**Kick-off: horizontal fibre optic splice closure**

Network operators need a sealed, reopenable box where outdoor fibre cables are joined. It hangs on a strand, is fixed to a wall or lies in a hand hole that may flood. We plan 30,000 a year.

**Cables and fibres**
- Three cables at each end, each 8 to 20 mm across. Some pass through uncut. Unused entries must stay sealed.
- 96 fusion splices in standard sleeves, 40 or 60 mm long and 2.4 to 3 mm across.
- Bare fibre never bends tighter than 30 mm radius.
- A technician can reach some splices without lifting fibres out from among the others.

**Size and mounting**
- At most 450 mm long, 220 mm wide and 125 mm high, with everything shut; at most 2.5 kg empty.
- The strand hangers take two M6 bolts, 120 mm apart along the box.

**Loads and environment**
- IP68, −40 to +65 °C, sunlight and soil.
- Tight at a test pressure of 100 kPa inside.
- 1,000 N pull on any one cable, without load on fibres or seals.
- 2,000 N crush on 100 mm of length at the middle.

**Work in the field**
- The technician may be on a ladder. The box must stay shut by hand before any tool is used, with no more than 100 N on whatever he pushes.
- One common key does the rest of the closing and opening, and no fastening may drop when the box is opened.
- It is closed again on the same seal, with the cables left in place.

**Making it**
We are a plastics and rubber moulder with a small metal shop. Our large moulds have no room for side slides, so anything of shell size must come straight out of the tool. Assembly is by hand with ordinary tools.

---

**What the brief asks of the box**

Three loads size the structure: 100 kPa inside, 1,000 N on a cable and 2,000 N on the roof. Two field needs shape the rest. Uncut cables cannot be threaded through a hole, so every entry must open along its length. The ladder calls for a quick hand closure, separate from whatever squeezes the seal.

**Two shells on a flat joint**

A round sleeve carries pressure well. At the 125 mm height limit, though, it is about 118 mm inside. The splices and the slack tubes under them need about 71 mm of height, which leaves a width of 94 mm. With hinges and catches the trays would be 80 mm wide, and the tightest fibre turn about 24 mm.

I choose two shallow shells that meet at mid-height, with the ports split on the joint. Cables lie in the lower shell and the upper one lifts off. Both shells come straight out of their moulds.

The shells are black polycarbonate, for toughness in the cold and stiffness, with 3.5 mm walls. Flat walls bow under pressure, so ten fins stand outside at 27.5 mm pitch. Under the inner eight, ribs tie the roof to the side walls. The ribs end 36 mm from the joint, 0.9 mm above the low ribs of the tray stack's lid.

**Ninety-six splices without a tight bend**

Two sleeves lie in each slot, and a tray has two banks of six slots, so it holds 24. Four such fields laid end to end would need 4 × 170 = 680 mm, so four trays are stacked at 8.5 mm pitch.

Each tray is 110 mm wide, with curved walls of 53 mm radius. The tightest half turn runs from the far wall to the innermost slot, 25.8 mm off centre: (53 + 25.8) / 2 = 39 mm radius.

Hinges on a short side would make tubes from the other end bend and slide whenever a tray moves. I hinge on a long side. Tubes from both ends enter beside the hinge and only twist. Each tray hooks the leaf above, so the leaves over an opened tray stay shut together. Slack tubes are wound in a room 34 mm deep below.

**One seal for the rim and the ports**

Mastic or tape would seal once and be scraped off at each reopening. I use silicone gaskets, one per shell, that meet on the joint face. Each is 3 mm wide and 4 mm high in a groove 5 wide and 3 deep. When the flanges touch, the pair is squeezed from 8 to 6 mm, or 25%, and the rubber has room to bulge.

The likeliest leak is where a port seal meets the rim seal. So six half collars are moulded in one piece with each rim, and the rim runs on over each collar as a raised rib.

Hollow polypropylene plugs of 23, 18 and 16 mm fill unused ports. Cables are built up to those sizes with tape. A plug's rim lies in a groove of the shells, so pressure cannot push it out.

**Bolts squeeze, buckles hold**

At 100 kPa the area inside the rim gives 137 × 348 × 0.1 = 4,770 N. A hand buckle pulling 180 N would be needed 27 times over. So 14 M5 bolts close the seal and two buckles keep the cover on meanwhile.

All bolts stand outside the rim seal. One between the ports at each end keeps that end from bowing. At 0.8 N m a bolt pulls about 0.8 / (0.2 × 0.005) = 800 N. The nuts are pressed into the upper shell, so one 4 mm key is enough. Each bolt has a waisted shank and only 4.5 mm of thread. It leaves its nut after 5 mm and then hangs in a nylon retainer in the lower shell.

Each buckle has an elastic TPU link and a glass-filled nylon lever with two cams that pass centre by 6 degrees. A rigid link would need close adjustment, while this one stretches 1.3 mm. With the gaskets holding the cover 2 mm up, it stretches 3.3 mm and pulls about 180 × 3.3 / 1.3 = 457 N, so the lever needs at most 457 × (4.5 + 0.3 × 6) / 36 = 80 N at its end.

**Taking the cable's pull past the seal**

Gripping the cable between the shells would load the seal, and a sheath clamp alone lets the strength member creep inside the sheath. I use both a hose clamp and a post for each cable, on a 4 mm stainless plate at each end. The plate is screwed to brass inserts and stands about 0.3 mm from the end wall, which backs it up once the screws give slightly.

A 3 mm strength member lies 10 mm above the plate. Should its brass post take all 1,000 N, it tips about the hexagon's flat, 5 mm from its axis. The stud then sees 1,000 × 10 / 5 = 2,000 N, or 167 MPa in its 3.9 mm relief.

**What the tools ask of the shapes**

- Shells: single-cavity injection moulds without slides. Most faces have 1 degree of draft, and 3 where steel shuts on steel. The two mould halves form the buckle pin's bore in turn.
- Gaskets: compression moulding between two plates, which open half collars allow. Whether one cavity for each can cure 30,000 a year must be worked out.
- Trays, lid, plugs, levers and links: injection moulding. Trays have windows under their tabs and fingers, so that steel can form the undersides.
- Plates: flat progressive stamping, with no bends.
- Posts: sawn, turned and drilled from hexagon bar.
- Bought: screws, captive bolts, nuts, washers, retainers, inserts, grooved pins, hose clamps, the strap and the wall kit.

An ear beside one buckle and a half ring on each port block carry no load.

**Order of assembly**

1. Set inserts and retainers in the lower shell, then lay in its gasket and the plugs.
2. Screw down the first tray, pin on the others and the lid, and strap the stack.
3. Fit posts and clamps to the plates, and screw the plates in.
4. Press nuts and gasket into the upper shell, lower it on two dowels, and run the bolts through their retainers. The far dowel has a slot, as moulded lengths differ.
5. Pin the buckles on and close them.

**Check against the brief**

- Size: met, 400 × 200 × 110 mm over port beads, levers and fins, of 450 × 220 × 125.
- Mass: about 2.2 kg estimated, under 2.5; to be weighed.
- Cables: **missed on four ports of six**. The large port at each end takes 20 mm, the others 18 and 16. Two large ports side by side, with the same 5 mm between plugs, need 23 + 5 + 38 = 66 mm, and the end face has 62 mm on each side of its centre bolt. I accepted this for a narrower, lighter end, but the brief wants 20 mm in every port. All six must take the 23 mm plug, and with that bolt about 12 mm off centre they fit the same end: 38 + 12 for the bolt + 66 = 116 mm of its 124. The mass and the load on the bolts have to be worked out again, as the farther corner bolt is then 81 mm away instead of 69. Uncut cables can be laid into every port.
- Splices: met, 4 × 24 = 96. Slots 3.1 mm wide, narrowed to 2.2 by fingers, hold sleeves of 2.4 to 3 mm, and their ribs span 38 mm, under either length.
- Fibre bend: met, 39 mm at the innermost slot, over 30.
- Access: met. Every leaf opens 95 degrees.
- Hangers: met, two M6 holes 120 mm apart on the lower shell. Wall: met with a kit in the box, as the shell has no wall fixings of its own. Two M6 × 80 cap screws go through the same holes and two steel spacers, 12 mm across and 60 mm long, into wall anchors, and the closure hangs with that side up. The lugs lie 45.5 mm above the fins' tips, so the fins stand 60 − 45.5 = 14.5 mm off the wall and the whole takes 110 + 14.5 = 124.5 mm of the 125. The flange bolts' heads face the wall, with 58 mm behind them. A common 4 mm key needs 70 − 2.5 = 67.5 mm for its long arm, and its short arm strikes the port block round the two bolts between the ports. So the kit also holds such a key with its long arm sawn to 45 mm, which needs 45 + 8.5 = 53.5 mm to come clear of the bolt's boss. A cable's 1,000 N could load each wall screw with 500 × 60 / 6 = 5,000 N, as the spacer tips about its edge, so the cables must be clipped to the wall beside the closure. The kit adds about 0.1 kg. Like the strand hangers, it is not in the model.
- IP68 (also with plugs in), temperature, sunlight and soil: to be tested. The buyer has yet to name the depth and time.
- 100 kPa: to be tested. I estimate that the groove opens 0.8 mm of the 2 mm squeeze, and 1.5 once the polycarbonate has crept, with up to about 1,500 N in a bolt. It is a test pressure, never a standing one. Creep leaves 2 − 1.5 = 0.5 mm for the rubber's own set, which must be worked out before release. If that is too little, the longest bolt spacing, 100 mm toward each corner, needs another bolt.
- Cable pull: to be tested, for the post's stud and for the screw's grip on the strength member. C360 yields near 310 MPa half-hard but near 125 annealed, so the post's drawing must name the temper.
- Crush: to be tested. At least three fins share the load, about 670 N each.
- Shut by hand: met for keeping the cover on at room temperature, by calculation with 80 N at most of the 100. Not shown in the cold: a link 1.25 times as stiff uses up the limit, and TPU stiffens by more toward −40 °C. It needs a material that stays softer, or a longer lever, and then a test. The gaskets hold the joint up to 2 mm open until the bolts are tightened, so the buckles alone do not seal.
- One key, nothing dropped, cables left in place: met by the layout on a strand and in a hand hole. On a wall the common key is **missed**, as only the kit's shortened one fits: the bolts must be turned to face the technician, or the buyer asked whether that key will do. Closing again on the same seal: to be tested.

Other weak spots stay open. The plastic under the nuts bears about 27 MPa and will relax, and more torque would only harm it. At 1,500 N it bears 50 MPa, near polycarbonate's yield of about 60, so the nuts need a broader seat. The bolts have no locking patch, and need one if the pull left after relaxing can't hold them. Plugs taper for moulding, so their collars are squeezed less toward the outside, 12% instead of 19%, which the leak test must cover. The plates are not earthed, and that cannot stay: a metal strength member could bring a dangerous voltage to the technician's hands. Both plates must be bonded to a sealed earth stud through the lower shell, which is one more place to test for leaks. Its place and its seal have yet to be worked out, and the operators must name the fault current that sizes the stud and its leads.

The model that follows still has the smaller ports, the narrow nut seats and no earth stud. These changes all alter the shells, and larger ports alter the gaskets and plates too, so I would hold back the release of the tools for all three until they are drawn in and the side of the bolts' heads is settled. The tools for levers and links must wait for a buckle that closes in the cold. The middle and small plugs then fall away, and need no tools.

design.py (build123d, millimetres) builds the pieces and their assembly, and ends with product, the parts list, where each made piece names the folder of its shop programs. Its other words: bodies: what moves as one, the first standing still; joins: how the copies of a body hold; joints: a tree, each at 0 in the pose drawn; after: joints that move first; holds_by: the pair that keeps a setting, or hand, or load; lifted: off the floor for this move; flexible: thin and springy; stops: copies that meet at the end of a range; order: each copy with the way it comes from, and how far; show: about six seconds of the product at work; comes_out: pulls right out; flexes: a piece that bends as the hinge; in_place: wound, tied or threaded where it sits; limbs: a latch, tab or flap that bends as part of its piece; carries: the load of its use; yearly: how many are made in a year; spec: the ratings, loads, sizes and flows of such a product; tools: tool points with their payload. Part 1 of 2:

FILE: design.py
"""Horizontal fibre optic splice closure: 3 ports in, 3 out, 96 splices on four trays."""
from functools import cache
from math import cos, degrees, radians, sin, tan

from build123d import *


LENGTH, WIDTH, HEIGHT = 400, 200, 110
SPLIT = HEIGHT / 2  # the joint face; a shell's heights count from it
DRAFT = 1
LEAN = tan(radians(DRAFT))
SHUT_OFF = 3  # the draft where steel shuts on steel
SHUT_LEAN = tan(radians(SHUT_OFF))
ENDS = (0, 180)  # the far end is the near one turned about z

WALL, RIB = 3.5, 3
CORNER_R, ROOT_R = WALL / 2, 0.9  # inside corners between walls, and at the roots of ribs
BODY_X, RIDGE_X, ROOF_Z, ROOF_SLOPE, SHOULDER_R = 68, 28.5, 53, 11, 5
NOTCH_R, WELL_R = 0.6, 0.4  # take the notch out of combs, groove and bosses, and out of the wells, which stay crisp
FINS, FIN_PITCH, FIN_X, FIN_ROOT, FIN_R = 10, 27.5, 71, 4, 6
FIN_Y = FIN_PITCH * (FINS - 1) / 2
STEP_Y, STEP_Z, BAY_Z, PANEL_DEPTH = 163, 39.5, 47, 2.5
END_Y, END_X, END_Z, END_RIDGE_X, WEB_X, WEB_Z = 197, 62, 31.5, 32, 20, 33.5
FLANGE_X, FLANGE, LUG_Z, LUG_Y, LUG_R = 76.5, 4.5, 9.5, 178, 8
LUG_SLOT, LUG_PITS, LUG_PIT_DEPTH = (68.5, 181), [(62, 193.5), (61.5, 187)], 3  # coring under each corner lug
RAIL_X, COMB_Z, COMB_PITCH, COMB_TEETH = 71.5, 12, 6.7, 8
BOSS_Y, BOSS_D, BOSS_Z = 182, 17.5, 20
HALF_RING_D, HALF_RING_Z = 15, 17.5
HUMP_FOOT_R = 5  # leaves no knife edge of steel between the outer hump and its web
FLOOR_RIB, FLOOR_RIB_Z = 2.4, 36  # ties roof to side walls against 1 bar inside
DOWEL_X, DOWEL_Y, DOWEL_D, DOWEL_H, DOWEL_FLOAT = 12, 189, 4, 2.5, 1  # the far dowel floats so much each way in a slot
EAR_X, EAR_Y, EAR_Z, EAR_T, EAR_WALL = WIDTH / 2, 14, 30, 9, 2.5
EAR_POCKETS = [(-95, 4.5), (-85, 11)]  # x, width
EYE_X, EYE_Y, EYE_D, EYE_R, EYE_ROOT = -82.5, 60, 6.6, 7.5, 30  # two lugs on the lower shell take the hangers' M6 bolts
SPRUE_D = 6  # a pad in the middle of the roof, under the label

# Ports, for cables up to 20, 18 and 16 across, taped up to the plug's size and laid in from above: x, mouth, plug, hump, set-back of the plug
PORTS = [(-34.5, 24.5, 23, 38, 0), (22.5, 19.5, 18, 33, 0), (44.5, 18.5, 16, 32, 3)]
BEADS = [(-34.5, 33, 33), (33.25, 49.5, 31)]  # x, length, height
BEAD = 4
COLLAR_Y, COLLAR_L, COLLAR_WALL, SQUEEZE, BULGE = 194, 23, 3, 0.35, 1  # the wall is squeezed 19%, and its seat, longer by the bulge, is 84% full at most
COLLAR_RIB = 0.4  # the rim seal runs on over each collar as a rib, squeezed 25%, which stays tight as the shells give
WAIST_X, WAIST_W, WAIST_H, WAIST_FREE = 34, 4, 11, 13  # where the paired collars join
PORT_TEETH, TOOTH_PITCH, TOOTH_H = 2, 6, 2
PLUG_Y, PLUG_WALL, PLUG_RIM, PLAY = 165, 2, 1.6, 0.3
SEAL_X, SEAL_Y, SEAL_R, SEAL_W, SEAL_H = 68.5, 174, 8, 3, 4  # each shell has its own gasket; the two meet on the joint face
GROOVE_W, GROOVE_DEPTH, RIM_Z = 5, 3, 6  # squeezes the pair by 2, or 25%, and is 84% full
NIB_L, NIB_GRIP, NIBS = 1.5, 0.2, 13  # nibs along each side and at the ends centre a gasket in its groove and keep it there

# Flange bolts: M5 from below with an ISO 4762 head, captive in the lower shell, tightened to 0.8 N m without a locking patch
BOLT_D, BOLT_L, BOLT_PITCH, BOLT_HOLE = 5, 16, 0.8, 5.5
SHANK_D, THREAD_L = 3.8, 4.5  # the shank is waisted, and only its tip is threaded
NUT_AF, NUT_H, NUT_SEAT, NUT_BORE = 8, 4.7, 4.5, 10
CRUSH_D, CRUSH = 1.6, 0.15  # three ribs in each pocket grip the ISO 4032 nut
WASHER_D, WASHER_T, WASHER_SEAT = 10, 1, 5.5
RETAINER_D, RETAINER_BORE, RETAINER_T = 7.5, 4.2, 0.8  # the waist slides in it, and the thread's shoulder stops on it
CORNER_BOLTS = [(i * 69, j * 189) for j in (-1, 1) for i in (-1, 1)]
PORT_BOLTS = [(0, -BOSS_Y), (0, BOSS_Y)]
SIDE_BOLT_X, SIDE_BOLT_YS, SIDE_LUG_R = 76.5, (34, 89), 6.8
GUSSET_X, GUSSET_Z, GUSSET_OFF = 82, 36, 7.25  # gussets beside the bolts keep the flange from rolling
GUSSET_YS = [SIDE_BOLT_YS[k] + s * GUSSET_OFF for k, s in ((0, 1), (1, -1), (1, 1))]
SIDE_BOLTS = [(i * SIDE_BOLT_X, j * y) for y in SIDE_BOLT_YS for j in (-1, 1) for i in (-1, 1)]
BOLTS = SIDE_BOLTS + PORT_BOLTS + CORNER_BOLTS
NUTS = [Location(at, 30 * (at in SIDE_BOLTS)) for at in BOLTS]

# Buckles keep the cover on while the bolts are out: an elastic link swings on the lower shell, and pulls its lever's cams onto the upper shell's ledge
LEVER_W, LEVER_TOP, LEVER_R = 23.5, 6.5, 8
PIVOT_X, PIVOT_Z, PIN_D, LEVER_PIN_L, LINK_PIN_L = 87, 6.5, 4, 22, 32
PIN_BORE, PIN_GRIP = 4.2, 0.6  # the grooved pins are fast in the link, and turn in lever and shell
LEDGE_X, LEDGE_T, CHEEK_Z, PIN_SEAT_Y = 91.5, 2.5, 11, 12.5
LIP_W, LIP_H, LIP_LAND = 1.5, 0.6, 0.5  # keeps the cams on the ledge, and leads them in
CAM_R, CAM_THROW, PAST_CENTRE, LEVER_L = 4, 4.5, 6, 36  # the throw takes up the link's stretch and the gaskets' spring-back
BACK_LEAN, LINK_ROOM = 10, 3.5  # the raised lever's back leans clear of the lip, and its link swings in until the cams lie behind it
CAM_AT = (-CAM_THROW * sin(radians(PAST_CENTRE)), -CAM_THROW * cos(radians(PAST_CENTRE)))
LEVER_Z = LEDGE_T + CAM_R - CAM_AT[1]
LINK_L, LINK_W, LINK_R, LINK_WALL = PIVOT_Z + LEVER_Z, 15, 4, 2
LINK_STRETCH = 1.3  # about 180 N in TPU of 95 Shore A, and 110 once it has set
LEVER_FREE, LEVER_OPEN, LINK_IN, LINK_OPEN = 95, 100, -19, 157  # the lever's back stops on the link

# Cable anchors, for a pull of 1000 N on any one cable
TAPED_D = 20  # a sheath is taped up to this size under its clamp, and then lies on the port's axis
ANCHOR_Z, ANCHOR_W, ANCHOR_L, ANCHOR_T = -TAPED_D / 2, 126, 49, 4
ANCHOR_Y = -STEP_Y + WALL + 0.5  # under cable pull this edge takes up its play and bears on the end wall
ANCHOR_SCREW_X, ANCHOR_SCREW_Y, ANCHOR_SCREW_L = 55, -133, 12
ANCHOR_SCREWS = [(i * ANCHOR_SCREW_X, ANCHOR_SCREW_Y) for i in (-1, 0, 1)]
ANCHOR_RIBS = [-20, 0, 33.5]  # x; they prop the plate between the ports
INSERT_D, INSERT_L, BOSS_FOOT_D = 6, 10, 14
CLAMP_Y, BAND_W, BAND_T, CLAMP_LEAN = -148.5, 9, 0.6, 30  # each cable has its own hose clamp, round a bridge of the plate
BRIDGE_W, BAND_SLOT_W, BAND_SLOT_L, BAND_SLOT_R = 10, 6, 11, 1
BAND_SLOTS = [(x + i * (BRIDGE_W + BAND_SLOT_W) / 2, BAND_SLOT_W) for (x, *_), i in ((PORTS[0], -1), (PORTS[0], 1), (PORTS[1], -1), (PORTS[2], 1))]  # x, width
BAND_SLOTS += [((PORTS[1][0] + PORTS[2][0]) / 2, PORTS[2][0] - PORTS[1][0] - BRIDGE_W)]
POST_Y = -118  # 23 behind the sheath's end, so that tubes of 2.5 pass the post at a radius of 34
POST_AF, POST_H, POST_BORE, POST_BORE_Z, POST_THREAD, POST_SCREW_L = 10, 20, 5, 11, 10.5, 12  # a strength member of 3 lies on the cable's axis
POSTS = [(x, POST_Y) for x, *_ in PORTS]
POST_DRILL, STUD_L, RELIEF_D, RELIEF_W, CHAMFER = 4.2, 12, 3.9, 1.5, 0.6
POST_DRILL_DEPTH = POST_THREAD - 0.5  # drill and tap end inside the cross hole, whose floor is the anvil

# Splice trays, hinged on a long side: tubes from both ends enter beside the hinge, and only twist. Fibre bends at 39
TRAYS, TRAY_W, TRAY_L, TRAY_H, TRAY_FLOOR, TRAY_WALL = 4, 110, 170, 8.5, 1.6, 2
TRAY_R = TRAY_FLOOR / 2  # where walls and beams meet the floor
TRAY_X, TRAY_Z = -1.5, -1.5  # slack tubes are wound round the bosses under the stack, in a room 34 deep
LOOP_Y, LOOP_ARC, LOOP_R = 30, 110, TRAY_W / 2 - TRAY_WALL
CORNER_L, CORNER_T = 24, 2.8  # a thicker floor outside the loop ties each hinge to the loop's wall
TRAY_SCREW_X, TRAY_SCREW_Y, TRAY_REST_X = 16, 1.5 * FIN_PITCH, 42
TRAY_SCREWS = [(i * TRAY_SCREW_X, j * TRAY_SCREW_Y) for j in (-1, 1) for i in (-1, 1)]
TRAY_SCREW_D, TRAY_SCREW_L, TRAY_HOLE, TRAY_PILOT, TRAY_BOSS_D = 4.2, 13, 4.5, 3.7, 9.5
SLOTS, SLOT_PITCH, SLOT_X, SLOT_RIB, SLOT_L = 6, 4.3, 36.5, 1.2, 5  # 2 x 6 slots, each for two sleeves 40 to 60 long and 2.4 to 3 across
FINGER_Y, FINGER_L, FINGER_T, FINGER_SET = 14, 13, 1.2, 0.9  # two fingers narrow a slot to 2.2, and press its sleeves against the next ribs
BARB_Z, BARB_H, BARB_L, BARB_W = 7.1, 1.2, 3, 0.4  # a lip on each finger's tip
TAB_W, TAB_L, TAB_Y, TIE_AT = 10, 10, 38, (46, 76)
TABS = [Location((x, y), a) for x, y, a in ((0, -LOOP_Y - LOOP_R, 90), (0, LOOP_Y + LOOP_R, -90), (-LOOP_R, -TAB_Y, 0), (-LOOP_R, TAB_Y, 0), (LOOP_R, -TAB_Y, 180), (LOOP_R, TAB_Y, 180))]
HINGE_PIN_D, KNUCKLE_R, KNUCKLE_L, HEEL_R, TRAY_OPEN = 3, 3.2, 7, 5, 95  # closed eyes; the heels of an open leaf lie flat on the leaf below
HINGE_X = TRAY_W / 2 + PLAY + KNUCKLE_R
FORK_END, HEEL_END = TRAY_L / 2, TRAY_L / 2 - KNUCKLE_L - PLAY  # y: the eye for the next leaf, and the leaf's own
CATCH_Y, CATCH_L, CATCH_T, CATCH_H, CATCH_GAP, CATCH_OPEN = 38, 19, 2, 4, 1.6, 4.6  # each tray hooks the leaf above; a finger frees it
HOOK_L, HOOK_W, STAPLE = 5, 1.1, 2
CATCH_X = -TRAY_W / 2 - CATCH_GAP - CATCH_T  # the arm's outer face
LID_RIB, LID_BEAM = 1, 7.5  # two beams run from each knuckle across the lid
STUB_D, STUB_Y = 4, -12  # a leaf is fed near its middle; the sprue is cut off level with the knuckles
STACK_H = TRAYS * TRAY_H + TRAY_FLOOR + LID_RIB
STRAP_W, STRAP_T, STRAP_OPEN = 16, 1.2, 120


def under_roof(ridge, *stations):
    """All that lies under a roof with a flat middle and two slopes, which runs through the stations (y, z)."""
    eaves = (FLANGE_X - ridge) * tan(radians(ROOF_SLOPE))
    with BuildPart() as roof:
        for (y0, z0), (y1, z1) in zip(stations, stations[1:]):
            with BuildSketch(Plane.XZ.offset(-y0)):
                Polygon((-FLANGE_X, z0 - HEIGHT), (FLANGE_X, z0 - HEIGHT), (FLANGE_X, z0 - eaves), (ridge, z0), (-ridge, z0), (-FLANGE_X, z0 - eaves), align=None)
            way = Vector(0, y1 - y0, z1 - z0)
            extrude(amount=way.length, dir=way)
    return roof.part


def drafted(plan, z0, z1, draft=DRAFT):
    """The plan, full size at z0 and narrower at z1."""
    with BuildPart() as block:
        extrude(plan, amount=abs(z1 - z0), dir=(0, 0, 1), taper=draft)
        if z1 < z0:
            mirror(about=Plane.XY, mode=Mode.REPLACE)
    return Pos(0, 0, z0) * block.part


def pad(x0, x1, y0, y1, z0, z1, draft=DRAFT):
    with BuildSketch() as plan, Locations(((x0 + x1) / 2, (y0 + y1) / 2)):
        Rectangle(x1 - x0, y1 - y0)
    return drafted(plan.sketch, z0, z1, draft)


def peg(d, z0, z1, draft=DRAFT):
    with BuildSketch() as plan:
        Circle(d / 2)
    return drafted(plan.sketch, z0, z1, draft)


def inside_corners(hollow):
    """The edges of a hollow that become inside corners of the shell."""
    return hollow.edges().filter_by(lambda e: e.center().Z > 1 and not e.is_interior)


def oval(length, height, mode=Mode.ADD):
    return SlotOverall(length, height, mode=mode) if length > height else Circle(height / 2, mode=mode)


def comb(y0, y1, first, teeth):
    """A length of flange rail with its stiffening teeth."""
    with BuildPart() as rail:
        add(pad(RAIL_X - RIB / 2, RAIL_X + RIB / 2, y0, y1, 0, COMB_Z))
        with Locations([(0, first + k * COMB_PITCH) for k in range(teeth)]):
            add(pad(RAIL_X, FLANGE_X, -RIB / 2, RIB / 2, 0, COMB_Z))
        add(pad(RAIL_X, FLANGE_X, first - RIB / 2, y1, 0, FLANGE))
        fillet(rail.edges().filter_by(lambda e: e.is_interior), NOTCH_R)
    return rail.part


def seal_path(width):
    with BuildSketch() as band:
        RectangleRounded(2 * SEAL_X + width, 2 * SEAL_Y + width, SEAL_R + width / 2)
        RectangleRounded(2 * SEAL_X - width, 2 * SEAL_Y - width, SEAL_R - width / 2, mode=Mode.SUBTRACT)
    return band.sketch


def groove():
    with BuildPart() as slot:
        extrude(seal_path(GROOVE_W), amount=GROOVE_DEPTH)
        fillet(slot.edges().group_by(Axis.Z)[-1], NOTCH_R)
    return slot.part


def wells():
    """Three wells between the four webs, over the humps of the channels and the bolt boss."""
    def side(y):
        return END_X + (BODY_X - END_X) * (y + END_Y) / (END_Y - STEP_Y) - RIB

    front = -END_Y + RIB
    with BuildSketch() as plan:
        Polygon((-side(front), front), (side(front), front), (side(0), 0), (-side(0), 0), align=None)
        with GridLocations(2 * WEB_X, 0, 2, 1):
            Rectangle(RIB, LENGTH, mode=Mode.SUBTRACT)
    with BuildPart() as hollow:
        add(drafted(plan.sketch, WEB_Z, 0, DRAFT / 2))
        add(pad(-WIDTH, WIDTH, -STEP_Y, STEP_Y, 0, SPLIT), mode=Mode.SUBTRACT)
        with BuildSketch(Plane.XZ) as floor:
            Rectangle(WIDTH, 2 * FLANGE)
            for x, _, _, hump, _ in PORTS:
                with Locations((x, 0)):
                    Circle(hump / 2)
            fillet(floor.vertices().filter_by_position(Axis.X, PORTS[2][0], BODY_X), HUMP_FOOT_R)
        extrude(amount=END_Y, mode=Mode.SUBTRACT)
        add([Pos(0, -BOSS_Y) * peg(BOSS_D, 0, BOSS_Z), pad(-RIB / 2, RIB / 2, -END_Y, 0, 0, BOSS_Z)], mode=Mode.SUBTRACT)
        fillet(inside_corners(hollow).filter_by_position(Axis.Z, 0, WEB_Z - 1), WELL_R)
    return hollow.part


def port_block():
    """The block round the channels, before its wells are sunk, and the port beads."""
    back = -STEP_Y + 2
    with BuildPart() as block:
        with BuildSketch():
            Polygon((-END_X, -END_Y), (END_X, -END_Y), (BODY_X, -STEP_Y), (BODY_X, back), (-BODY_X, back), (-BODY_X, -STEP_Y), align=None)
        extrude(amount=SPLIT, taper=DRAFT)
        add(under_roof(END_RIDGE_X, (-END_Y, END_Z), (back, WEB_Z)), mode=Mode.INTERSECT)
        with BuildSketch(Plane.XZ.offset(END_Y - 1)):
            for x, length, height in BEADS:
                with Locations((x, 0)):
                    oval(length, height)
                    oval(length - 2 * BEAD, height - 2 * BEAD, Mode.SUBTRACT)
        extrude(amount=LENGTH / 2 - END_Y + 1)
        fillet(block.edges().group_by(Axis.Y)[0], BEAD / 2 - 0.2)
        split(bisect_by=Plane.XY)
    return block.part


def bay():
    """The lower, framed part of the roof between the port block and the first fin."""
    def top(x, y):
        return STEP_Z + (BAY_Z - STEP_Z) * (y + STEP_Y) / (STEP_Y - FIN_Y) - max(abs(x) - RIDGE_X, 0) * tan(radians(ROOF_SLOPE))

    outer, front = BODY_X - WALL, -STEP_Y + RIB
    with BuildPart() as roof:
        add(pad(-BODY_X, BODY_X, -STEP_Y, 0, 0, SPLIT))
        add(under_roof(RIDGE_X, (-STEP_Y, STEP_Z), (-FIN_Y, BAY_Z)), mode=Mode.INTERSECT)
        for x0, x1 in ((-outer, -RIDGE_X), (RIB - RIDGE_X, RIDGE_X - RIB), (RIDGE_X, outer)):
            panel = Wire.make_polygon([(x, y, top(x, y) - PANEL_DEPTH) for x, y in ((x0, front), (x1, front), (x1, -FIN_Y), (x0, -FIN_Y))])
            extrude(Face(panel), amount=2 * PANEL_DEPTH, dir=(0, 0, 1), mode=Mode.SUBTRACT)
    return roof.part


def channel(mouth, plug):
    """A port's room, along y: mouth, toothed seat for the collar, and a groove for the plug's rim."""
    crest, neck = plug / 2 + COLLAR_WALL, plug / 2 + PLAY
    root, back, rim, inner = crest + TOOTH_H, -COLLAR_Y + COLLAR_L, -PLUG_Y - PLUG_WALL, WALL + 1 - STEP_Y
    teeth = [(r, -COLLAR_Y + k * TOOTH_PITCH + dy) for k in range(1, PORT_TEETH + 1) for r, dy in ((root, -1.5), (crest, -0.7), (crest, 0.7), (root, 1.5))]
    with BuildPart() as room:
        with BuildSketch():
            Polygon((0, -END_Y - 1), (mouth / 2, -END_Y - 1), (mouth / 2, -COLLAR_Y - 0.3), (root, -COLLAR_Y), *teeth, (root, back - 7), (crest, back - 6), (crest, back + BULGE), (neck, back + BULGE + 0.3),
                    (neck, rim - 0.4), (root, rim - 0.2), (root, -PLUG_Y + 0.2), (neck, -PLUG_Y + 0.4), (neck, -PLUG_Y + 2.6), (root, -PLUG_Y + 3), (root, inner), (0, inner), align=None)
        revolve(axis=Axis.Y)
    return room.part


@cache
def room():
    """The inside of a shell, with a floor rib under each inner fin."""
    low, x, y = PANEL_DEPTH + WALL, BODY_X - WALL, STEP_Y - WALL
    stations = [(-STEP_Y, STEP_Z - low), (-FIN_Y + 1.5, BAY_Z - low), (-FIN_Y + 3, ROOF_Z - WALL)]
    with BuildPart() as inside:
        add(pad(-x, x, -y, y, 0, SPLIT))
        add(under_roof(RIDGE_X, *stations, *[(-y, z) for y, z in reversed(stations)]), mode=Mode.INTERSECT)
        fillet([e for e in inside_corners(inside) if abs(abs(e.center().X) - RIDGE_X) > 1], CORNER_R)
        with GridLocations(0, FIN_PITCH, 1, FINS - 2):
            add(pad(-BODY_X, BODY_X, -FLOOR_RIB / 2, FLOOR_RIB / 2, SPLIT, FLOOR_RIB_Z), mode=Mode.SUBTRACT)
        fillet(inside.edges(Select.NEW).filter_by_position(Axis.Z, FLOOR_RIB_Z + 1, SPLIT), ROOT_R)
    return inside.part


def flange_side():
    """What stands on the flange along one side: rails, bolt lugs and the buckle's ledge."""
    with BuildPart() as gusset:
        add(pad(BODY_X - 2, GUSSET_X, -RIB / 2, RIB / 2, 0, GUSSET_Z))
        with BuildSketch(Plane.XZ):
            Polygon((BODY_X - 2, GUSSET_Z), (GUSSET_X, LUG_Z - 1), (GUSSET_X, GUSSET_Z), align=None)
        extrude(amount=RIB, both=True, mode=Mode.SUBTRACT)
    with BuildPart() as side:
        add(comb(-LUG_Y, -FIN_Y, -LUG_Y, COMB_TEETH))
        add(pad(RAIL_X - RIB / 2, RAIL_X + RIB / 2, -FIN_Y - 1, -FIN_PITCH / 2, 0, LUG_Z))  # the rail runs on between the bolts
        with BuildSketch(), Locations([at for at in SIDE_BOLTS if at[0] > 0 > at[1]]):
            Circle(SIDE_LUG_R)
            Rectangle(SIDE_BOLT_X - RAIL_X, 2 * SIDE_LUG_R, align=(Align.MAX, Align.CENTER))
        extrude(amount=LUG_Z, taper=DRAFT)
        with Locations([(0, -y) for y in GUSSET_YS]):
            add(gusset.part)
        add(pad(BODY_X - 1, LEDGE_X, (-FIN_PITCH - FIN_ROOT) / 2, (FIN_ROOT - FIN_PITCH) / 2, 0, CHEEK_Z))
        mirror(about=Plane.XZ)
        add(pad(BODY_X - 1, LEDGE_X, -FIN_PITCH / 2, FIN_PITCH / 2, 0, LEDGE_T))
    return side.part


def link_slot():
    return pad(PIVOT_X - LINK_R - LINK_ROOM, WIDTH, -LINK_W / 2 - 0.5, LINK_W / 2 + 0.5, CHEEK_Z, 0)

@cache
def half_shell():
    """What both shells share, standing on the joint face, before the room is hollowed out."""
    eaves = ROOF_Z - (BODY_X - RIDGE_X) * tan(radians(ROOF_SLOPE))
    with BuildPart() as fin:
        add(pad(-FIN_X, FIN_X, -FIN_ROOT / 2, FIN_ROOT / 2, 0, SPLIT))
        fillet(fin.edges().filter_by(Axis.Y).group_by(Axis.Z)[-1], FIN_R)
    with BuildPart() as hollows:
        with PolarLocations(0, 2):
            add([Pos(x, 0) * channel(mouth, plug) for x, mouth, plug, _, _ in PORTS])
            with Locations((WAIST_X, COLLAR_L / 2 - COLLAR_Y)):
                Box(WAIST_W, COLLAR_L, WAIST_H)
        add(groove())
        with Locations(BOLTS):
            add(peg(BOLT_HOLE + 0.2, WASHER_SEAT, 0))
        for (x, y), core in ((LUG_SLOT, pad(-5.5, 5.5, -RIB / 2, RIB / 2, 0, WASHER_SEAT)), *[(at, peg(RIB, 0, LUG_PIT_DEPTH)) for at in LUG_PITS]):
            with GridLocations(2 * x, 2 * y, 2, 2):
                add(core)
    with BuildPart() as shell:
        with BuildSketch():  # flange, with a lug at each corner
            RectangleRounded(2 * FLANGE_X, 2 * END_Y, LUG_R)
        extrude(amount=LUG_Z, taper=DRAFT)
        add(pad(-WIDTH, WIDTH, -LUG_Y, LUG_Y, LUG_Z, FLANGE), mode=Mode.SUBTRACT)
        with BuildSketch(Plane.XZ) as section:
            Polygon((-BODY_X, 0), (BODY_X, 0), (BODY_X - eaves * LEAN, eaves), (RIDGE_X, ROOF_Z), (-RIDGE_X, ROOF_Z), (eaves * LEAN - BODY_X, eaves), align=None)
            fillet(section.vertices().group_by(Axis.Y)[1], SHOULDER_R)
        extrude(amount=FIN_Y, both=True)
        with PolarLocations(0, 2):
            add([bay(), port_block()])
        add(pad(-RAIL_X, RAIL_X, -LUG_Y - 1, LUG_Y + 1, 0, RIM_Z))
        foot = shell.edges().filter_by_position(Axis.Z, RIM_Z - 0.1, RIM_Z + 0.1).filter_by_position(Axis.X, -BODY_X, BODY_X)
        fillet(foot.filter_by(lambda e: e.length > LUG_R), CORNER_R)  # where the side walls stand on the flange
        with GridLocations(0, FIN_PITCH, 1, FINS):
            add(fin.part)
        with PolarLocations(0, 2):
            add([pad(RIDGE_X - RIB - 0.3, RIDGE_X, -FIN_Y, FIN_Y, ROOF_Z - 1, SPLIT), flange_side()])
            add(wells(), mode=Mode.SUBTRACT)
            add(Pos(PORTS[2][0], -STEP_Y) * (peg(HALF_RING_D, 0, HALF_RING_Z) - peg(HALF_RING_D - 5, HALF_RING_Z, 0)))
        extrude(seal_path(GROOVE_W + RIB), amount=RIM_Z)  # a ridge over the groove
        add(peg(SPRUE_D, ROOF_Z - 1, SPLIT))
        add(hollows.part, mode=Mode.SUBTRACT)
    return shell.part


def ear_block(x0, x1, depth, top):
    """A block whose front lies in the ear's, which leans further than its other faces."""
    front = Plane(origin=(0, EAR_Y, 0), z_dir=(0, 1, -SHUT_LEAN))
    return pad(x0, x1, 0, EAR_Y + depth, 0, top).split(front)


def ear_pockets():
    """Two pockets in the ear's front, cored from the joint face."""
    return [ear_block(x - w / 2, x + w / 2, EAR_T - EAR_WALL, EAR_Z - EAR_WALL) for x, w in EAR_POCKETS]


def nut_pocket():
    """For an ISO 4032 M5 nut, which is pressed in between three ribs."""
    with BuildSketch() as hexagon:
        RegularPolygon((NUT_AF + PLAY) / 2, 6, major_radius=False)
    with BuildPart() as pocket:
        add(drafted(hexagon.sketch, LUG_Z, NUT_SEAT, DRAFT / 2))
        with PolarLocations((NUT_AF + CRUSH_D) / 2 - CRUSH, 3, 30):
            add(peg(CRUSH_D, NUT_SEAT, LUG_Z - 1, DRAFT / 2), mode=Mode.SUBTRACT)
    return pocket.part


def make_upper_shell():
    with BuildPart() as ear:
        add(ear_block(-EAR_X, 1 - BODY_X, EAR_T, EAR_Z))
        fillet(ear.edges().filter_by(Axis.Y).group_by(Axis.Z)[-1].sort_by(Axis.X)[0], FIN_R)
        add(pad(-FLANGE_X - 1, 0, 0, EAR_Y + EAR_T - RIB, EAR_Z, 0), mode=Mode.SUBTRACT)
        add(groove(), mode=Mode.SUBTRACT)
    with BuildSketch() as dowel_holes:
        for side, length in ((-1, 0), (1, 2 * DOWEL_FLOAT)):
            with Locations(Location((side * DOWEL_X, side * DOWEL_Y), 90)):
                oval(DOWEL_D + PLAY + length, DOWEL_D + PLAY)
    with BuildPart() as cores:
        add([room(), *ear_pockets(), drafted(dowel_holes.sketch, 0, DOWEL_H + PLAY)])
        with Locations(NUTS):
            add(nut_pocket())
        with PolarLocations(0, 2):
            add([link_slot(), Pos(0, BOSS_Y) * peg(NUT_BORE, BOSS_Z, NUT_SEAT + NUT_H)])
    with BuildPart() as lips:
        with BuildSketch(Plane.XZ), Locations((LEDGE_X - LIP_W, LEDGE_T)):
            Polygon((0, 0), (LIP_W - LEDGE_T * LEAN, 0), (LIP_LAND, LIP_H), (0, LIP_H), align=None)
        extrude(amount=FIN_PITCH / 2, both=True)
        mirror(about=Plane.YZ)
    with BuildPart() as shell:
        add([half_shell(), ear.part, lips.part])
        add(cores.part, mode=Mode.SUBTRACT)
    return shell.part


def floor_boss(d, top, hole, depth):
    """A screw boss on the floor, and what is cored from it: the hole, and a pit from outside."""
    foot = [peg(BOSS_FOOT_D, SPLIT, top + depth)] if d < BOSS_FOOT_D else []
    return peg(d, SPLIT, top) + foot, [peg(hole, top, top + depth, DRAFT / 2), peg(BOSS_FOOT_D - 5, SPLIT, top + depth + RIB)]


def retainer_seat():
    return peg(RETAINER_D + PLAY, 0, RETAINER_T + PLAY)


def hanger_lug():
    """A lug on the lower shell's flange."""
    with BuildSketch() as plan:
        with Locations((EYE_X, 0)):
            Circle(EYE_R)
        Polygon((-RAIL_X, -EYE_ROOT / 2), (-RAIL_X, EYE_ROOT / 2), (EYE_X, 0), align=None)
        make_hull()
    return drafted(plan.sketch, 0, LUG_Z)


def pin_slot(y0, y1, z):
    """A length of the link pin's bore, open toward z: the mould's halves form the bore in turn, without a side core.
    It runs from y0 to y1 on the pin's axis, and its sides and ends lean, as the halves shut on them."""
    r, way, flare = PIN_BORE / 2, 1 if z > PIVOT_Z else -1, abs(z - PIVOT_Z) * SHUT_LEAN
    x, rise = r * cos(radians(SHUT_OFF)), -way * r * sin(radians(SHUT_OFF))
    mouth = x + abs(z - PIVOT_Z - rise) * SHUT_LEAN
    with BuildPart() as slot:
        add(pad(PIVOT_X - 3 * r, PIVOT_X + 3 * r, y0 - flare, y1 + flare, z, PIVOT_Z - way * (r + 1), SHUT_OFF))
        with BuildSketch(Plane.XZ), Locations((PIVOT_X, PIVOT_Z)):
            Circle(r)
            Polygon((-x, rise), (x, rise), (mouth, z - PIVOT_Z), (-mouth, z - PIVOT_Z), align=None)
        extrude(amount=FIN_PITCH, both=True, mode=Mode.INTERSECT)
    return slot.part


def pin_blades():
    """The outer ends of that bore, which are open to the joint face."""
    blade = pin_slot(PIN_SEAT_Y, LINK_PIN_L / 2 + 2, 0)
    return [blade, blade.mirror(Plane.XZ)]


def make_lower_shell():
    """Built like the upper shell, then turned over."""
    anchor_top = ANCHOR_T - ANCHOR_Z
    anchor_boss, anchor_cores = floor_boss(BOSS_FOOT_D, anchor_top, INSERT_D, INSERT_L + 1)
    tray_boss, tray_cores = floor_boss(TRAY_BOSS_D, -TRAY_Z, TRAY_PILOT, TRAY_SCREW_L)
    tray_places = [(x + TRAY_X, y) for x, y in TRAY_SCREWS]
    with BuildPart() as bosses:
        with PolarLocations(0, 2):
            with Locations(ANCHOR_SCREWS):
                add(anchor_boss)
            add([pad(x - RIB / 2, x + RIB / 2, -STEP_Y, ANCHOR_SCREW_Y, SPLIT, anchor_top) for x in ANCHOR_RIBS])
        with Locations(tray_places):
            add(tray_boss)
        with GridLocations(0, 2 * TRAY_SCREW_Y, 1, 2):  # two webs carry the trays
            add(pad(-TRAY_REST_X, TRAY_REST_X, -WALL / 2, WALL / 2, SPLIT, -TRAY_Z))
        with GridLocations(0, 2 * abs(ANCHOR_SCREW_Y), 1, 2), PolarLocations(0, 2):  # ribs from the side walls tie the anchors' bosses
            add(pad(ANCHOR_SCREW_X, BODY_X, -RIB / 2, RIB / 2, SPLIT, anchor_top))
    with BuildPart() as lugs:
        with PolarLocations(0, 2):  # dowels, and the knuckles of the buckles
            add([Pos(DOWEL_X, DOWEL_Y) * peg(DOWEL_D, 0, -DOWEL_H), pad(PIVOT_X - LINK_R - RIB, LEDGE_X, -FIN_PITCH / 2, FIN_PITCH / 2, 0, CHEEK_Z)])
        with GridLocations(0, 2 * EYE_Y, 1, 2):
            add(hanger_lug())
    with BuildPart() as cores:
        add(room())
        add(bosses.part, mode=Mode.SUBTRACT)
        fillet([e for e in cores.edges(Select.NEW) if abs(e.center().Y) > -POST_Y and e.center().Z > anchor_top + 1], NOTCH_R)
        with GridLocations(0, 2 * EYE_Y, 1, 2):
            add([Pos(EYE_X, 0) * peg(EYE_D + PLAY, LUG_Z, 0), pad(-FLANGE_X - 0.5, RIB - FLANGE_X - 0.5, -EYE_R, EYE_R, 0, WASHER_SEAT)])
        with Locations(tray_places):
            add(tray_cores)
        with Locations(BOLTS):
            add([peg(WASHER_D + 0.8, BOSS_Z, WASHER_SEAT), retainer_seat()])
        with PolarLocations(0, 2):
            add([link_slot(), pin_slot(-PIN_SEAT_Y, PIN_SEAT_Y, CHEEK_Z), *pin_blades()])
            with Locations(ANCHOR_SCREWS):
                add(anchor_cores)
    with BuildPart() as shell:
        add([half_shell(), lugs.part])
        add(cores.part, mode=Mode.SUBTRACT)
    return shell.part.mirror(Plane.XY)


def make_upper_gasket():
    """Rim seal and the halves of six port collars, at their free size."""
    with BuildPart() as gasket:
        with BuildSketch():
            add(seal_path(SEAL_W))
            with GridLocations(2 * SEAL_X, FIN_PITCH, 2, NIBS):
                Rectangle(GROOVE_W + 2 * NIB_GRIP, NIB_L)
            with GridLocations(FIN_PITCH / 2, 2 * SEAL_Y, 2, 2):
                Rectangle(NIB_L, GROOVE_W + 2 * NIB_GRIP)
        extrude(amount=SEAL_H, both=True)
        with PolarLocations(0, 2), Locations((WAIST_X, COLLAR_L / 2 - COLLAR_Y)):
            Box(WAIST_W, COLLAR_L, WAIST_FREE)
        for x, _, plug, _, _ in PORTS:
            with PolarLocations(0, 2), Locations((x, -SEAL_Y)):
                Cylinder(plug / 2 + COLLAR_WALL + SQUEEZE + COLLAR_RIB, SEAL_W, rotation=(90, 0, 0))
        for mode, grow in ((Mode.ADD, COLLAR_WALL + SQUEEZE), (Mode.SUBTRACT, -SQUEEZE)):
            for x, _, plug, _, _ in PORTS:
                with PolarLocations(0, 2), Locations((x, COLLAR_L / 2 - COLLAR_Y)):
                    Cylinder(plug / 2 + grow, COLLAR_L, rotation=(90, 0, 0), mode=mode)
        Box(WIDTH, LENGTH, HEIGHT, align=(Align.CENTER, Align.CENTER, Align.MIN), mode=Mode.INTERSECT)
    return gasket.part


def make_lower_gasket():
    """It lies under the cables, and is renewed by stretching it down over the lower shell."""
    return make_upper_gasket().mirror(Plane.XY)


def blanking_plug(port):
    """A cup, standing on the rim that the shells trap."""
    _, _, d, _, set_back = port
    length = COLLAR_Y - PLUG_Y - set_back
    lean = length * LEAN / 2
    with BuildPart() as plug:
        with BuildSketch(Plane.XZ) as section:
            Polygon((d / 2 - PLUG_WALL, 0), (d / 2 + PLUG_RIM, 0), (d / 2 + PLUG_RIM, PLUG_WALL), (d / 2, PLUG_WALL), (d / 2 - lean, length), (0, length),
                    (0, length - PLUG_WALL), (d / 2 - PLUG_WALL - lean, length - PLUG_WALL), align=None)
            fillet([v for v in section.vertices() if v.X > 1 and v.Y > length / 2], 0.5)
        revolve(axis=Axis.Z)
    return plug.part


def make_large_plug():
    return blanking_plug(PORTS[0])


def make_middle_plug():
    return blanking_plug(PORTS[1])


def make_small_plug():
    return blanking_plug(PORTS[2])


def lever_hollow():
    """The room for the link between the lever's two cams. Above their centre the mould shuts on its sides."""
    parting, top = CAM_AT[1], LINK_R + 0.5
    half, out = LINK_W / 2 + 0.2 + (top - parting) * SHUT_LEAN, WIDTH / 2 - PIVOT_X - RIB
    with BuildPart() as hollow:
        add([pad(-2 * CAM_R, out, -half, half, parting, top, SHUT_OFF), pad(-2 * CAM_R, out, -half, half, parting, -LEVER_L, -DRAFT)])
        fillet(hollow.edges().filter_by(Axis.Y).group_by(Axis.Z)[-1].sort_by(Axis.X)[-1], LEVER_R - RIB)
    return hollow.part


def make_buckle_lever():
    """About its pin. Shut, the cam stands past centre and the handle rests on the ledge's tip."""
    (cam_x, cam_z), out, stop = CAM_AT, WIDTH / 2 - PIVOT_X, LEDGE_X - PIVOT_X
    back = cam_x - CAM_R + (LEVER_TOP - cam_z) * tan(radians(BACK_LEAN))
    with BuildPart() as lever:
        with BuildSketch(Plane.XZ) as side:
            Polygon((cam_x - CAM_R, cam_z), (stop, cam_z), (stop + 0.2, -LEVER_L / 2), (out - CAM_R, -LEVER_L), (out, -LEVER_L), (out, LEVER_TOP), (back, LEVER_TOP), align=None)
            fillet(side.vertices().group_by(Axis.Y)[-1].sort_by(Axis.X)[-1], LEVER_R)
            with Locations(CAM_AT):
                Circle(CAM_R)
        extrude(amount=LEVER_W, both=True)
        add(pad(-out, out, -LEVER_W / 2, LEVER_W / 2, cam_z, LEVER_TOP) + pad(-out, out, -LEVER_W / 2, LEVER_W / 2, cam_z, -LEVER_L), mode=Mode.INTERSECT)
        add(lever_hollow(), mode=Mode.SUBTRACT)
        Cylinder(PIN_BORE / 2, 2 * LEVER_W, rotation=(90, 0, 0), mode=Mode.SUBTRACT)
    return lever.part


def make_buckle_link():
    """At its free length, which is shorter than the distance of its pins."""
    free = LINK_L - LINK_STRETCH - (PIN_BORE - PIN_D)
    with BuildPart() as link:
        with BuildSketch():
            SlotCenterToCenter(free, 2 * LINK_R, rotation=90)
        extrude(amount=LINK_W, taper=DRAFT / 2)
        x, y = LINK_R - LINK_WALL, free / 2 - LINK_R
        add(pad(-x, x, -y, y, 0, LINK_W), mode=Mode.SUBTRACT)
        with GridLocations(0, free, 1, 2):
            add(peg(PIN_D - PIN_GRIP, 0, LINK_W, DRAFT / 2), mode=Mode.SUBTRACT)
    return link.part


def make_anchor_bracket():
    """A plate whose top face is z = 0, slotted for the clamps' bands."""
    with BuildPart() as bracket:
        with BuildSketch():
            with Locations((0, ANCHOR_Y)):
                Rectangle(ANCHOR_W, ANCHOR_L, align=(Align.CENTER, Align.MIN))
            for x, width in BAND_SLOTS:
                with Locations((x, CLAMP_Y)):
                    RectangleRounded(width, BAND_SLOT_L, BAND_SLOT_R, mode=Mode.SUBTRACT)
        extrude(amount=-ANCHOR_T)
        with Locations(ANCHOR_SCREWS + POSTS):
            Hole(BOLT_HOLE / 2)
    return bracket.part


def make_clamp_band():
    """A hose clamp's band about the cable's axis, as it lies round a taped sheath and the plate's bridge."""
    with BuildSketch() as inside:
        Circle(TAPED_D / 2)
        with Locations((0, ANCHOR_Z - ANCHOR_T / 2)):
            Rectangle(BRIDGE_W, ANCHOR_T)
        make_hull()
    with BuildPart() as band:
        with BuildSketch(Plane.XZ):
            add(inside.sketch)
            offset(amount=BAND_T)
            add(inside.sketch, mode=Mode.SUBTRACT)
        extrude(amount=BAND_W / 2, both=True)
    return band.part


def make_clamp_worm():
    """The hose clamp's housing and screw, where they sit on the band."""
    with BuildPart() as worm:
        Box(13, BAND_W + 3, 9)
        Cylinder(3, 18, rotation=(0, 90, 0))
        with BuildSketch(Plane.YZ.offset(8.5)):
            RegularPolygon(3.5, 6, major_radius=False)
        extrude(amount=5)
    return Rot(0, -CLAMP_LEAN, 0) * Pos(0, 0, TAPED_D / 2 + BAND_T + 4.5) * worm.part


def make_clamp_post():
    """From hexagon bar. The cable's strength member goes through the cross hole, and an M5 screw presses it on the hole's floor."""
    stud = BOLT_D / 2
    with BuildPart() as post:
        with BuildSketch():
            RegularPolygon(POST_AF / 2, 6, major_radius=False)
        extrude(amount=POST_H)
        with BuildSketch(Plane.XZ):
            Polygon((0, -STUD_L), (stud - CHAMFER, -STUD_L), (stud, CHAMFER - STUD_L), (stud, -RELIEF_W), (RELIEF_D / 2, -RELIEF_W), (RELIEF_D / 2, 0), (0, 0), align=None)
        revolve(axis=Axis.Z)
        with Locations((0, 0, POST_H)):
            Hole(BOLT_D / 2, POST_THREAD)
        with Locations((0, 0, POST_BORE_Z)):
            Cylinder(POST_BORE / 2, 2 * POST_AF, rotation=(90, 0, 0), mode=Mode.SUBTRACT)
    return post.part


def knuckle():
    """The eye on which a leaf turns, with its heel."""
    with BuildPart() as eye:
        with BuildSketch(Plane.XZ.offset(-HEEL_END)), Locations((HINGE_X, 0)):
            Circle(HEEL_R)
            Polygon((0, 0), *[tuple(Vector(2 * HEEL_R, 0).rotate(Axis.Z, a))[:2] for a in (TRAY_OPEN - 90, TRAY_OPEN - 50)], align=None, mode=Mode.INTERSECT)
            Circle(KNUCKLE_R)
            Rectangle(HINGE_X - LOOP_R - 1, KNUCKLE_R + PLAY, align=(Align.MAX, Align.MIN))
            Circle(HINGE_PIN_D / 2 + 0.1, mode=Mode.SUBTRACT)
        extrude(amount=KNUCKLE_L)
    return eye.part


def fork():
    """The eye that holds the next leaf's pin, and the bar on which that leaf's heel stops."""
    reach, low = HINGE_X - LOOP_R - 1, KNUCKLE_R + PLAY
    with BuildPart() as eye:
        with BuildSketch(Plane.XZ.offset(-FORK_END)), Locations((HINGE_X, TRAY_H)):
            Circle(KNUCKLE_R)
            Rectangle(reach, TRAY_H - low, align=(Align.MAX, Align.MAX))
            Circle(HINGE_PIN_D / 2 - 0.05, mode=Mode.SUBTRACT)
        extrude(amount=KNUCKLE_L)
        with Locations((HINGE_X, FORK_END, low)):
            Box(reach, 2 * KNUCKLE_L + PLAY, TRAY_H - 2 * low, align=(Align.MAX, Align.MAX, Align.MIN))
    return eye.part


def staple():
    """A lifting tab on the free edge, through which the hook of the tray below comes up."""
    root = -LOOP_R - 1
    reach = root - CATCH_X + PLAY
    with BuildPart() as tab:
        with BuildSketch(), Locations((root, CATCH_Y + CATCH_L - HOOK_L / 2)):
            Rectangle(reach + STAPLE, HOOK_L + 1 + 2 * STAPLE, align=(Align.MAX, Align.CENTER))
            Rectangle(reach, HOOK_L + 1, align=(Align.MAX, Align.CENTER), mode=Mode.SUBTRACT)
        extrude(amount=TRAY_FLOOR)
    return tab.part

def catch():
    """A springy arm beside the wall, and its hook."""
    x, seat, top = CATCH_X, TRAY_H + TRAY_FLOOR + 0.2, 2 * TRAY_H - CATCH_H - PLAY
    with BuildPart() as arm:
        add(pad(x, -LOOP_R - 1, CATCH_Y - RIB, CATCH_Y, 0, TRAY_H))
        with Locations((x, CATCH_Y - 1, TRAY_H)):
            Box(CATCH_T, CATCH_L + 1, CATCH_H, align=(Align.MIN, Align.MIN, Align.MAX))
        with BuildSketch(Plane.XZ.offset(-CATCH_Y - CATCH_L)):
            Polygon((x, TRAY_H), (x + CATCH_T, TRAY_H), (x + CATCH_T, top), (x + PLAY, top), (x - HOOK_W, seat + 0.4), (x - HOOK_W, seat), (x, seat), align=None)
        extrude(amount=HOOK_L)
    return arm.part


def sprue_stub():
    return Pos(0, STUB_Y) * peg(STUB_D, 0, -KNUCKLE_R)


def tab_window():
    """Its three free sides lean further than the one in the wall."""
    return pad(-TAB_L, TAB_L + 0.6, -TAB_W / 2 - 0.6, TAB_W / 2 + 0.6, 0, TRAY_H - TRAY_FLOOR, SHUT_OFF) & pad(-0.4, 2 * TAB_L, -TAB_W, TAB_W, 0, TRAY_H)


def finger_window():
    """Frees the fingers of one bank from the floor."""
    half, end = (SLOTS * SLOT_PITCH + SLOT_RIB) / 2 + BARB_Z * SHUT_LEAN, FINGER_Y + BARB_Z * SHUT_LEAN
    return pad(SLOT_X - half, SLOT_X + half, -end, end, 0, BARB_Z, SHUT_OFF)


def sleeve_bank():
    """Stiff ribs at both ends of each slot; from them, springy fingers with a lip slant into it."""
    with BuildPart() as finger:
        add(pad(-FINGER_T / 2, FINGER_T / 2, -FINGER_L, 1, BARB_Z, TRAY_FLOOR, DRAFT / 2))
        add(pad(-FINGER_T / 2, FINGER_T / 2 + BARB_W, -FINGER_L, BARB_L - FINGER_L, BARB_Z, BARB_Z + BARB_H, 20))
    with BuildPart() as bank:
        with Locations((SLOT_X, FINGER_Y)), GridLocations(SLOT_PITCH, 0, SLOTS + 1, 1):
            add(pad(-SLOT_RIB / 2, SLOT_RIB / 2, -0.2, SLOT_L, 0, BARB_Z + BARB_H, DRAFT / 2))
        with Locations((SLOT_X - SLOT_PITCH / 2, FINGER_Y)), GridLocations(SLOT_PITCH, 0, SLOTS, 1):
            add(finger.part, rotation=(0, 0, degrees(FINGER_SET / FINGER_L)))
        mirror(about=Plane.XZ)
    return bank.part


def make_splice_tray():
    with BuildPart() as loop:
        with BuildSketch(Plane.XZ.rotated((0, 0, 90 - LOOP_ARC / 2))) as section, Locations((LOOP_R + TRAY_WALL / 2, 0)):
            Trapezoid(TRAY_WALL, TRAY_H, 90 - DRAFT, align=(Align.CENTER, Align.MIN))
            Rectangle(TRAY_WALL, TRAY_FLOOR, align=(Align.MAX, Align.MIN))
            Rectangle(TRAY_WALL, CORNER_T, align=Align.MIN)
            levels = section.vertices().group_by(Axis.Y)
            fillet([levels[1].sort_by(Axis.X)[-1], levels[2].sort_by(Axis.X)[0]], TRAY_R)
        revolve(axis=Axis.Z, revolution_arc=LOOP_ARC)
    with BuildPart() as tray:
        with BuildSketch():
            Rectangle(TRAY_W - TRAY_WALL, TRAY_L)
            with Locations(TRAY_SCREWS):
                Circle(TRAY_HOLE / 2, mode=Mode.SUBTRACT)
        extrude(amount=TRAY_FLOOR)
        with BuildSketch():
            with Locations((0, TRAY_L / 2)):
                Rectangle(TRAY_W - TRAY_WALL, CORNER_L, align=(Align.CENTER, Align.MAX))
            with Locations((0, LOOP_Y)):
                Circle(LOOP_R + TRAY_WALL / 2, mode=Mode.SUBTRACT)
            mirror(about=Plane.XZ)
        extrude(amount=CORNER_T)
        with PolarLocations(0, 2):
            add(pad(LOOP_R, TRAY_W / 2, -TRAY_L / 2, TRAY_L / 2, 0, TRAY_H))
        fillet(tray.edges().filter_by(Axis.Y).filter_by(lambda e: e.length > TRAY_H and e.is_interior), TRAY_R)
        with BuildSketch(), GridLocations(2 * TIE_AT[0], 2 * TIE_AT[1], 2, 2), GridLocations(8, 8, 2, 2):  # for ties round the incoming tubes
            Rectangle(2, 3.5)
        extrude(amount=CORNER_T, mode=Mode.SUBTRACT)
        with PolarLocations(0, 2):
            add(finger_window(), mode=Mode.SUBTRACT)
            add([sleeve_bank(), Pos(0, LOOP_Y) * loop.part])
        with Locations(TABS):
            add(pad(-1, TAB_L, -TAB_W / 2, TAB_W / 2, TRAY_H - TRAY_FLOOR, TRAY_H))
            add(tab_window(), mode=Mode.SUBTRACT)
        hinge = knuckle() + fork()
        add([hinge, hinge.mirror(Plane.XZ), staple(), catch(), sprue_stub()])
    return tray.part


def make_tray_lid():
    with BuildPart() as beam:
        with BuildSketch(Plane.XZ):
            Polygon((-TRAY_W / 2, 0), (HINGE_X, 0), (HINGE_X + KNUCKLE_R + PLAY, KNUCKLE_R), (HINGE_X, LID_BEAM), (-TRAY_W / 2, TRAY_FLOOR + LID_RIB), align=None)
            with Locations((HINGE_X, 0)):
                Circle(KNUCKLE_R - 1, mode=Mode.SUBTRACT)
        extrude(amount=TRAY_WALL, both=True)
        add(pad(-TRAY_W, TRAY_W, -TRAY_FLOOR / 2, TRAY_FLOOR / 2, 0, LID_BEAM, DRAFT / 2), mode=Mode.INTERSECT)
    with BuildPart() as lid:
        Box(TRAY_W, TRAY_L, TRAY_FLOOR, align=(Align.CENTER, Align.CENTER, Align.MIN))
        with GridLocations(0, 2 * HEEL_END - KNUCKLE_L, 1, 2), GridLocations(0, KNUCKLE_L - TRAY_WALL, 1, 2):
            add(beam.part)
        fillet(lid.edges().filter_by(Axis.X).filter_by(lambda e: e.is_interior), TRAY_R)
        add([knuckle(), knuckle().mirror(Plane.XZ), staple(), sprue_stub()])
        with BuildSketch(Plane.XY.offset(TRAY_FLOOR)):
            with GridLocations(TRAY_W / 2, 0, 2, 1):
                Rectangle(1, TRAY_L)
            Rectangle(TRAY_W, 1)
        extrude(amount=LID_RIB)
    return lid.part


def make_strap():
    """The part of the strap that lies under the stack and up its free side."""
    x, t = TRAY_W / 2, STRAP_T
    with BuildPart() as strap:
        with BuildSketch(Plane.XZ):
            Polygon((-x - t, -t), (x + t, -t), (x + t, TRAY_H), (x, TRAY_H), (x, 0), (-x, 0), (-x, STACK_H), (-x - t, STACK_H), align=None)
        extrude(amount=STRAP_W / 2, both=True)
    return strap.part


def make_strap_end():
    """Its free end, which comes over the lid and sticks to it on the hinge side."""
    x, t = TRAY_W / 2 + STRAP_T, STRAP_T
    with BuildPart() as end:
        with BuildSketch(Plane.XZ):
            Polygon((-x, STACK_H), (x, STACK_H), (x, -t), (x + t, -t), (x + t, STACK_H + t), (-x, STACK_H + t), align=None)
        extrude(amount=STRAP_W / 2, both=True)
    return end.part


def make_bolt():
    """A captive screw: its thread is run through the retainer once, and then keeps it in the lower shell."""
    with BuildPart() as bolt:
        Cylinder(SHANK_D / 2, BOLT_L, align=(Align.CENTER, Align.CENTER, Align.MAX))
        with Locations((0, 0, -BOLT_L)):
            Cylinder(BOLT_D / 2, THREAD_L, align=(Align.CENTER, Align.CENTER, Align.MIN))
        Cylinder(4.25, 5, align=(Align.CENTER, Align.CENTER, Align.MIN))
        with BuildSketch(Plane.XY.offset(5)):
            RegularPolygon(2, 6, major_radius=False)
        extrude(amount=-2.5, mode=Mode.SUBTRACT)
    return bolt.part


def make_pan_screw(d, length, head_d, head_h):
    with BuildPart() as screw:
        Cylinder(head_d / 2, head_h, align=(Align.CENTER, Align.CENTER, Align.MIN))
        fillet(screw.edges().sort_by(Axis.Z)[-1], head_h / 2)
        Cylinder(d / 2, length, align=(Align.CENTER, Align.CENTER, Align.MAX))
        with BuildSketch(Plane.XY.offset(head_h)), PolarLocations(0, 2, angular_range=180):
            Rectangle(d, d / 5)
        extrude(amount=-head_h / 2, mode=Mode.SUBTRACT)
    return screw.part


def make_nut():
    with BuildPart() as nut:
        with BuildSketch():
            RegularPolygon(NUT_AF / 2, 6, major_radius=False)
            Circle(BOLT_D / 2, mode=Mode.SUBTRACT)
        extrude(amount=NUT_H)
    return nut.part


def make_lock_nut():
    with BuildPart() as nut:
        add(make_nut())
        with Locations((0, 0, NUT_H)):
            add(make_sleeve(7.5, BOLT_D, 1.5))
    return nut.part


def make_pin(d, length):
    """Without its grooves"""
    with BuildPart() as pin:
        Cylinder(d / 2, length, align=(Align.CENTER, Align.CENTER, Align.MIN))
    return pin.part


def make_sleeve(d, bore, length):
    """A washer or an insert, from z = 0 to length."""
    with BuildPart() as sleeve:
        with BuildSketch():
            Circle(d / 2)
            Circle(bore / 2, mode=Mode.SUBTRACT)
        extrude(amount=length)
    return sleeve.part


if __name__ == "__main__":
    joint = Pos(0, 0, SPLIT)
    ends = [joint * Rot(0, 0, a) for a in ENDS]
    anchors = [end * Pos(0, 0, ANCHOR_Z) for end in ends]
    posts = [anchor * Pos(at) for anchor in anchors for at in POSTS]
    clamps = [end * Pos(x, CLAMP_Y) * Rot(0, 0, turn) for end in ends for (x, *_), turn in zip(PORTS, (0, 0, 180))]
    stack = joint * Pos(TRAY_X, 0, TRAY_Z)
    plugs = [make_large_plug(), make_middle_plug(), make_small_plug()]
    bracket, post, tray, lever, link = make_anchor_bracket(), make_clamp_post(), make_splice_tray(), make_buckle_lever(), make_buckle_link()
    bolt, nut, lock_nut, washer = make_bolt(), make_nut(), make_lock_nut(), make_sleeve(WASHER_D, 5.3, WASHER_T)
    band, worm = make_clamp_band(), make_clamp_worm()
    retainer, hinge_pin = make_sleeve(RETAINER_D, RETAINER_BORE, RETAINER_T), make_pin(HINGE_PIN_D, 2 * KNUCKLE_L)
    insert, lever_pin, link_pin = make_sleeve(INSERT_D, BOLT_D, -INSERT_L), make_pin(PIN_D, LEVER_PIN_L), make_pin(PIN_D, LINK_PIN_L)
    anchor_screw, post_screw, tray_screw = make_pan_screw(BOLT_D, ANCHOR_SCREW_L, 9.5, 3.7), make_pan_screw(BOLT_D, POST_SCREW_L, 9.5, 3.7), make_pan_screw(TRAY_SCREW_D, TRAY_SCREW_L, 8, 3.5)
    along_y = Rot(90, 0, 0)
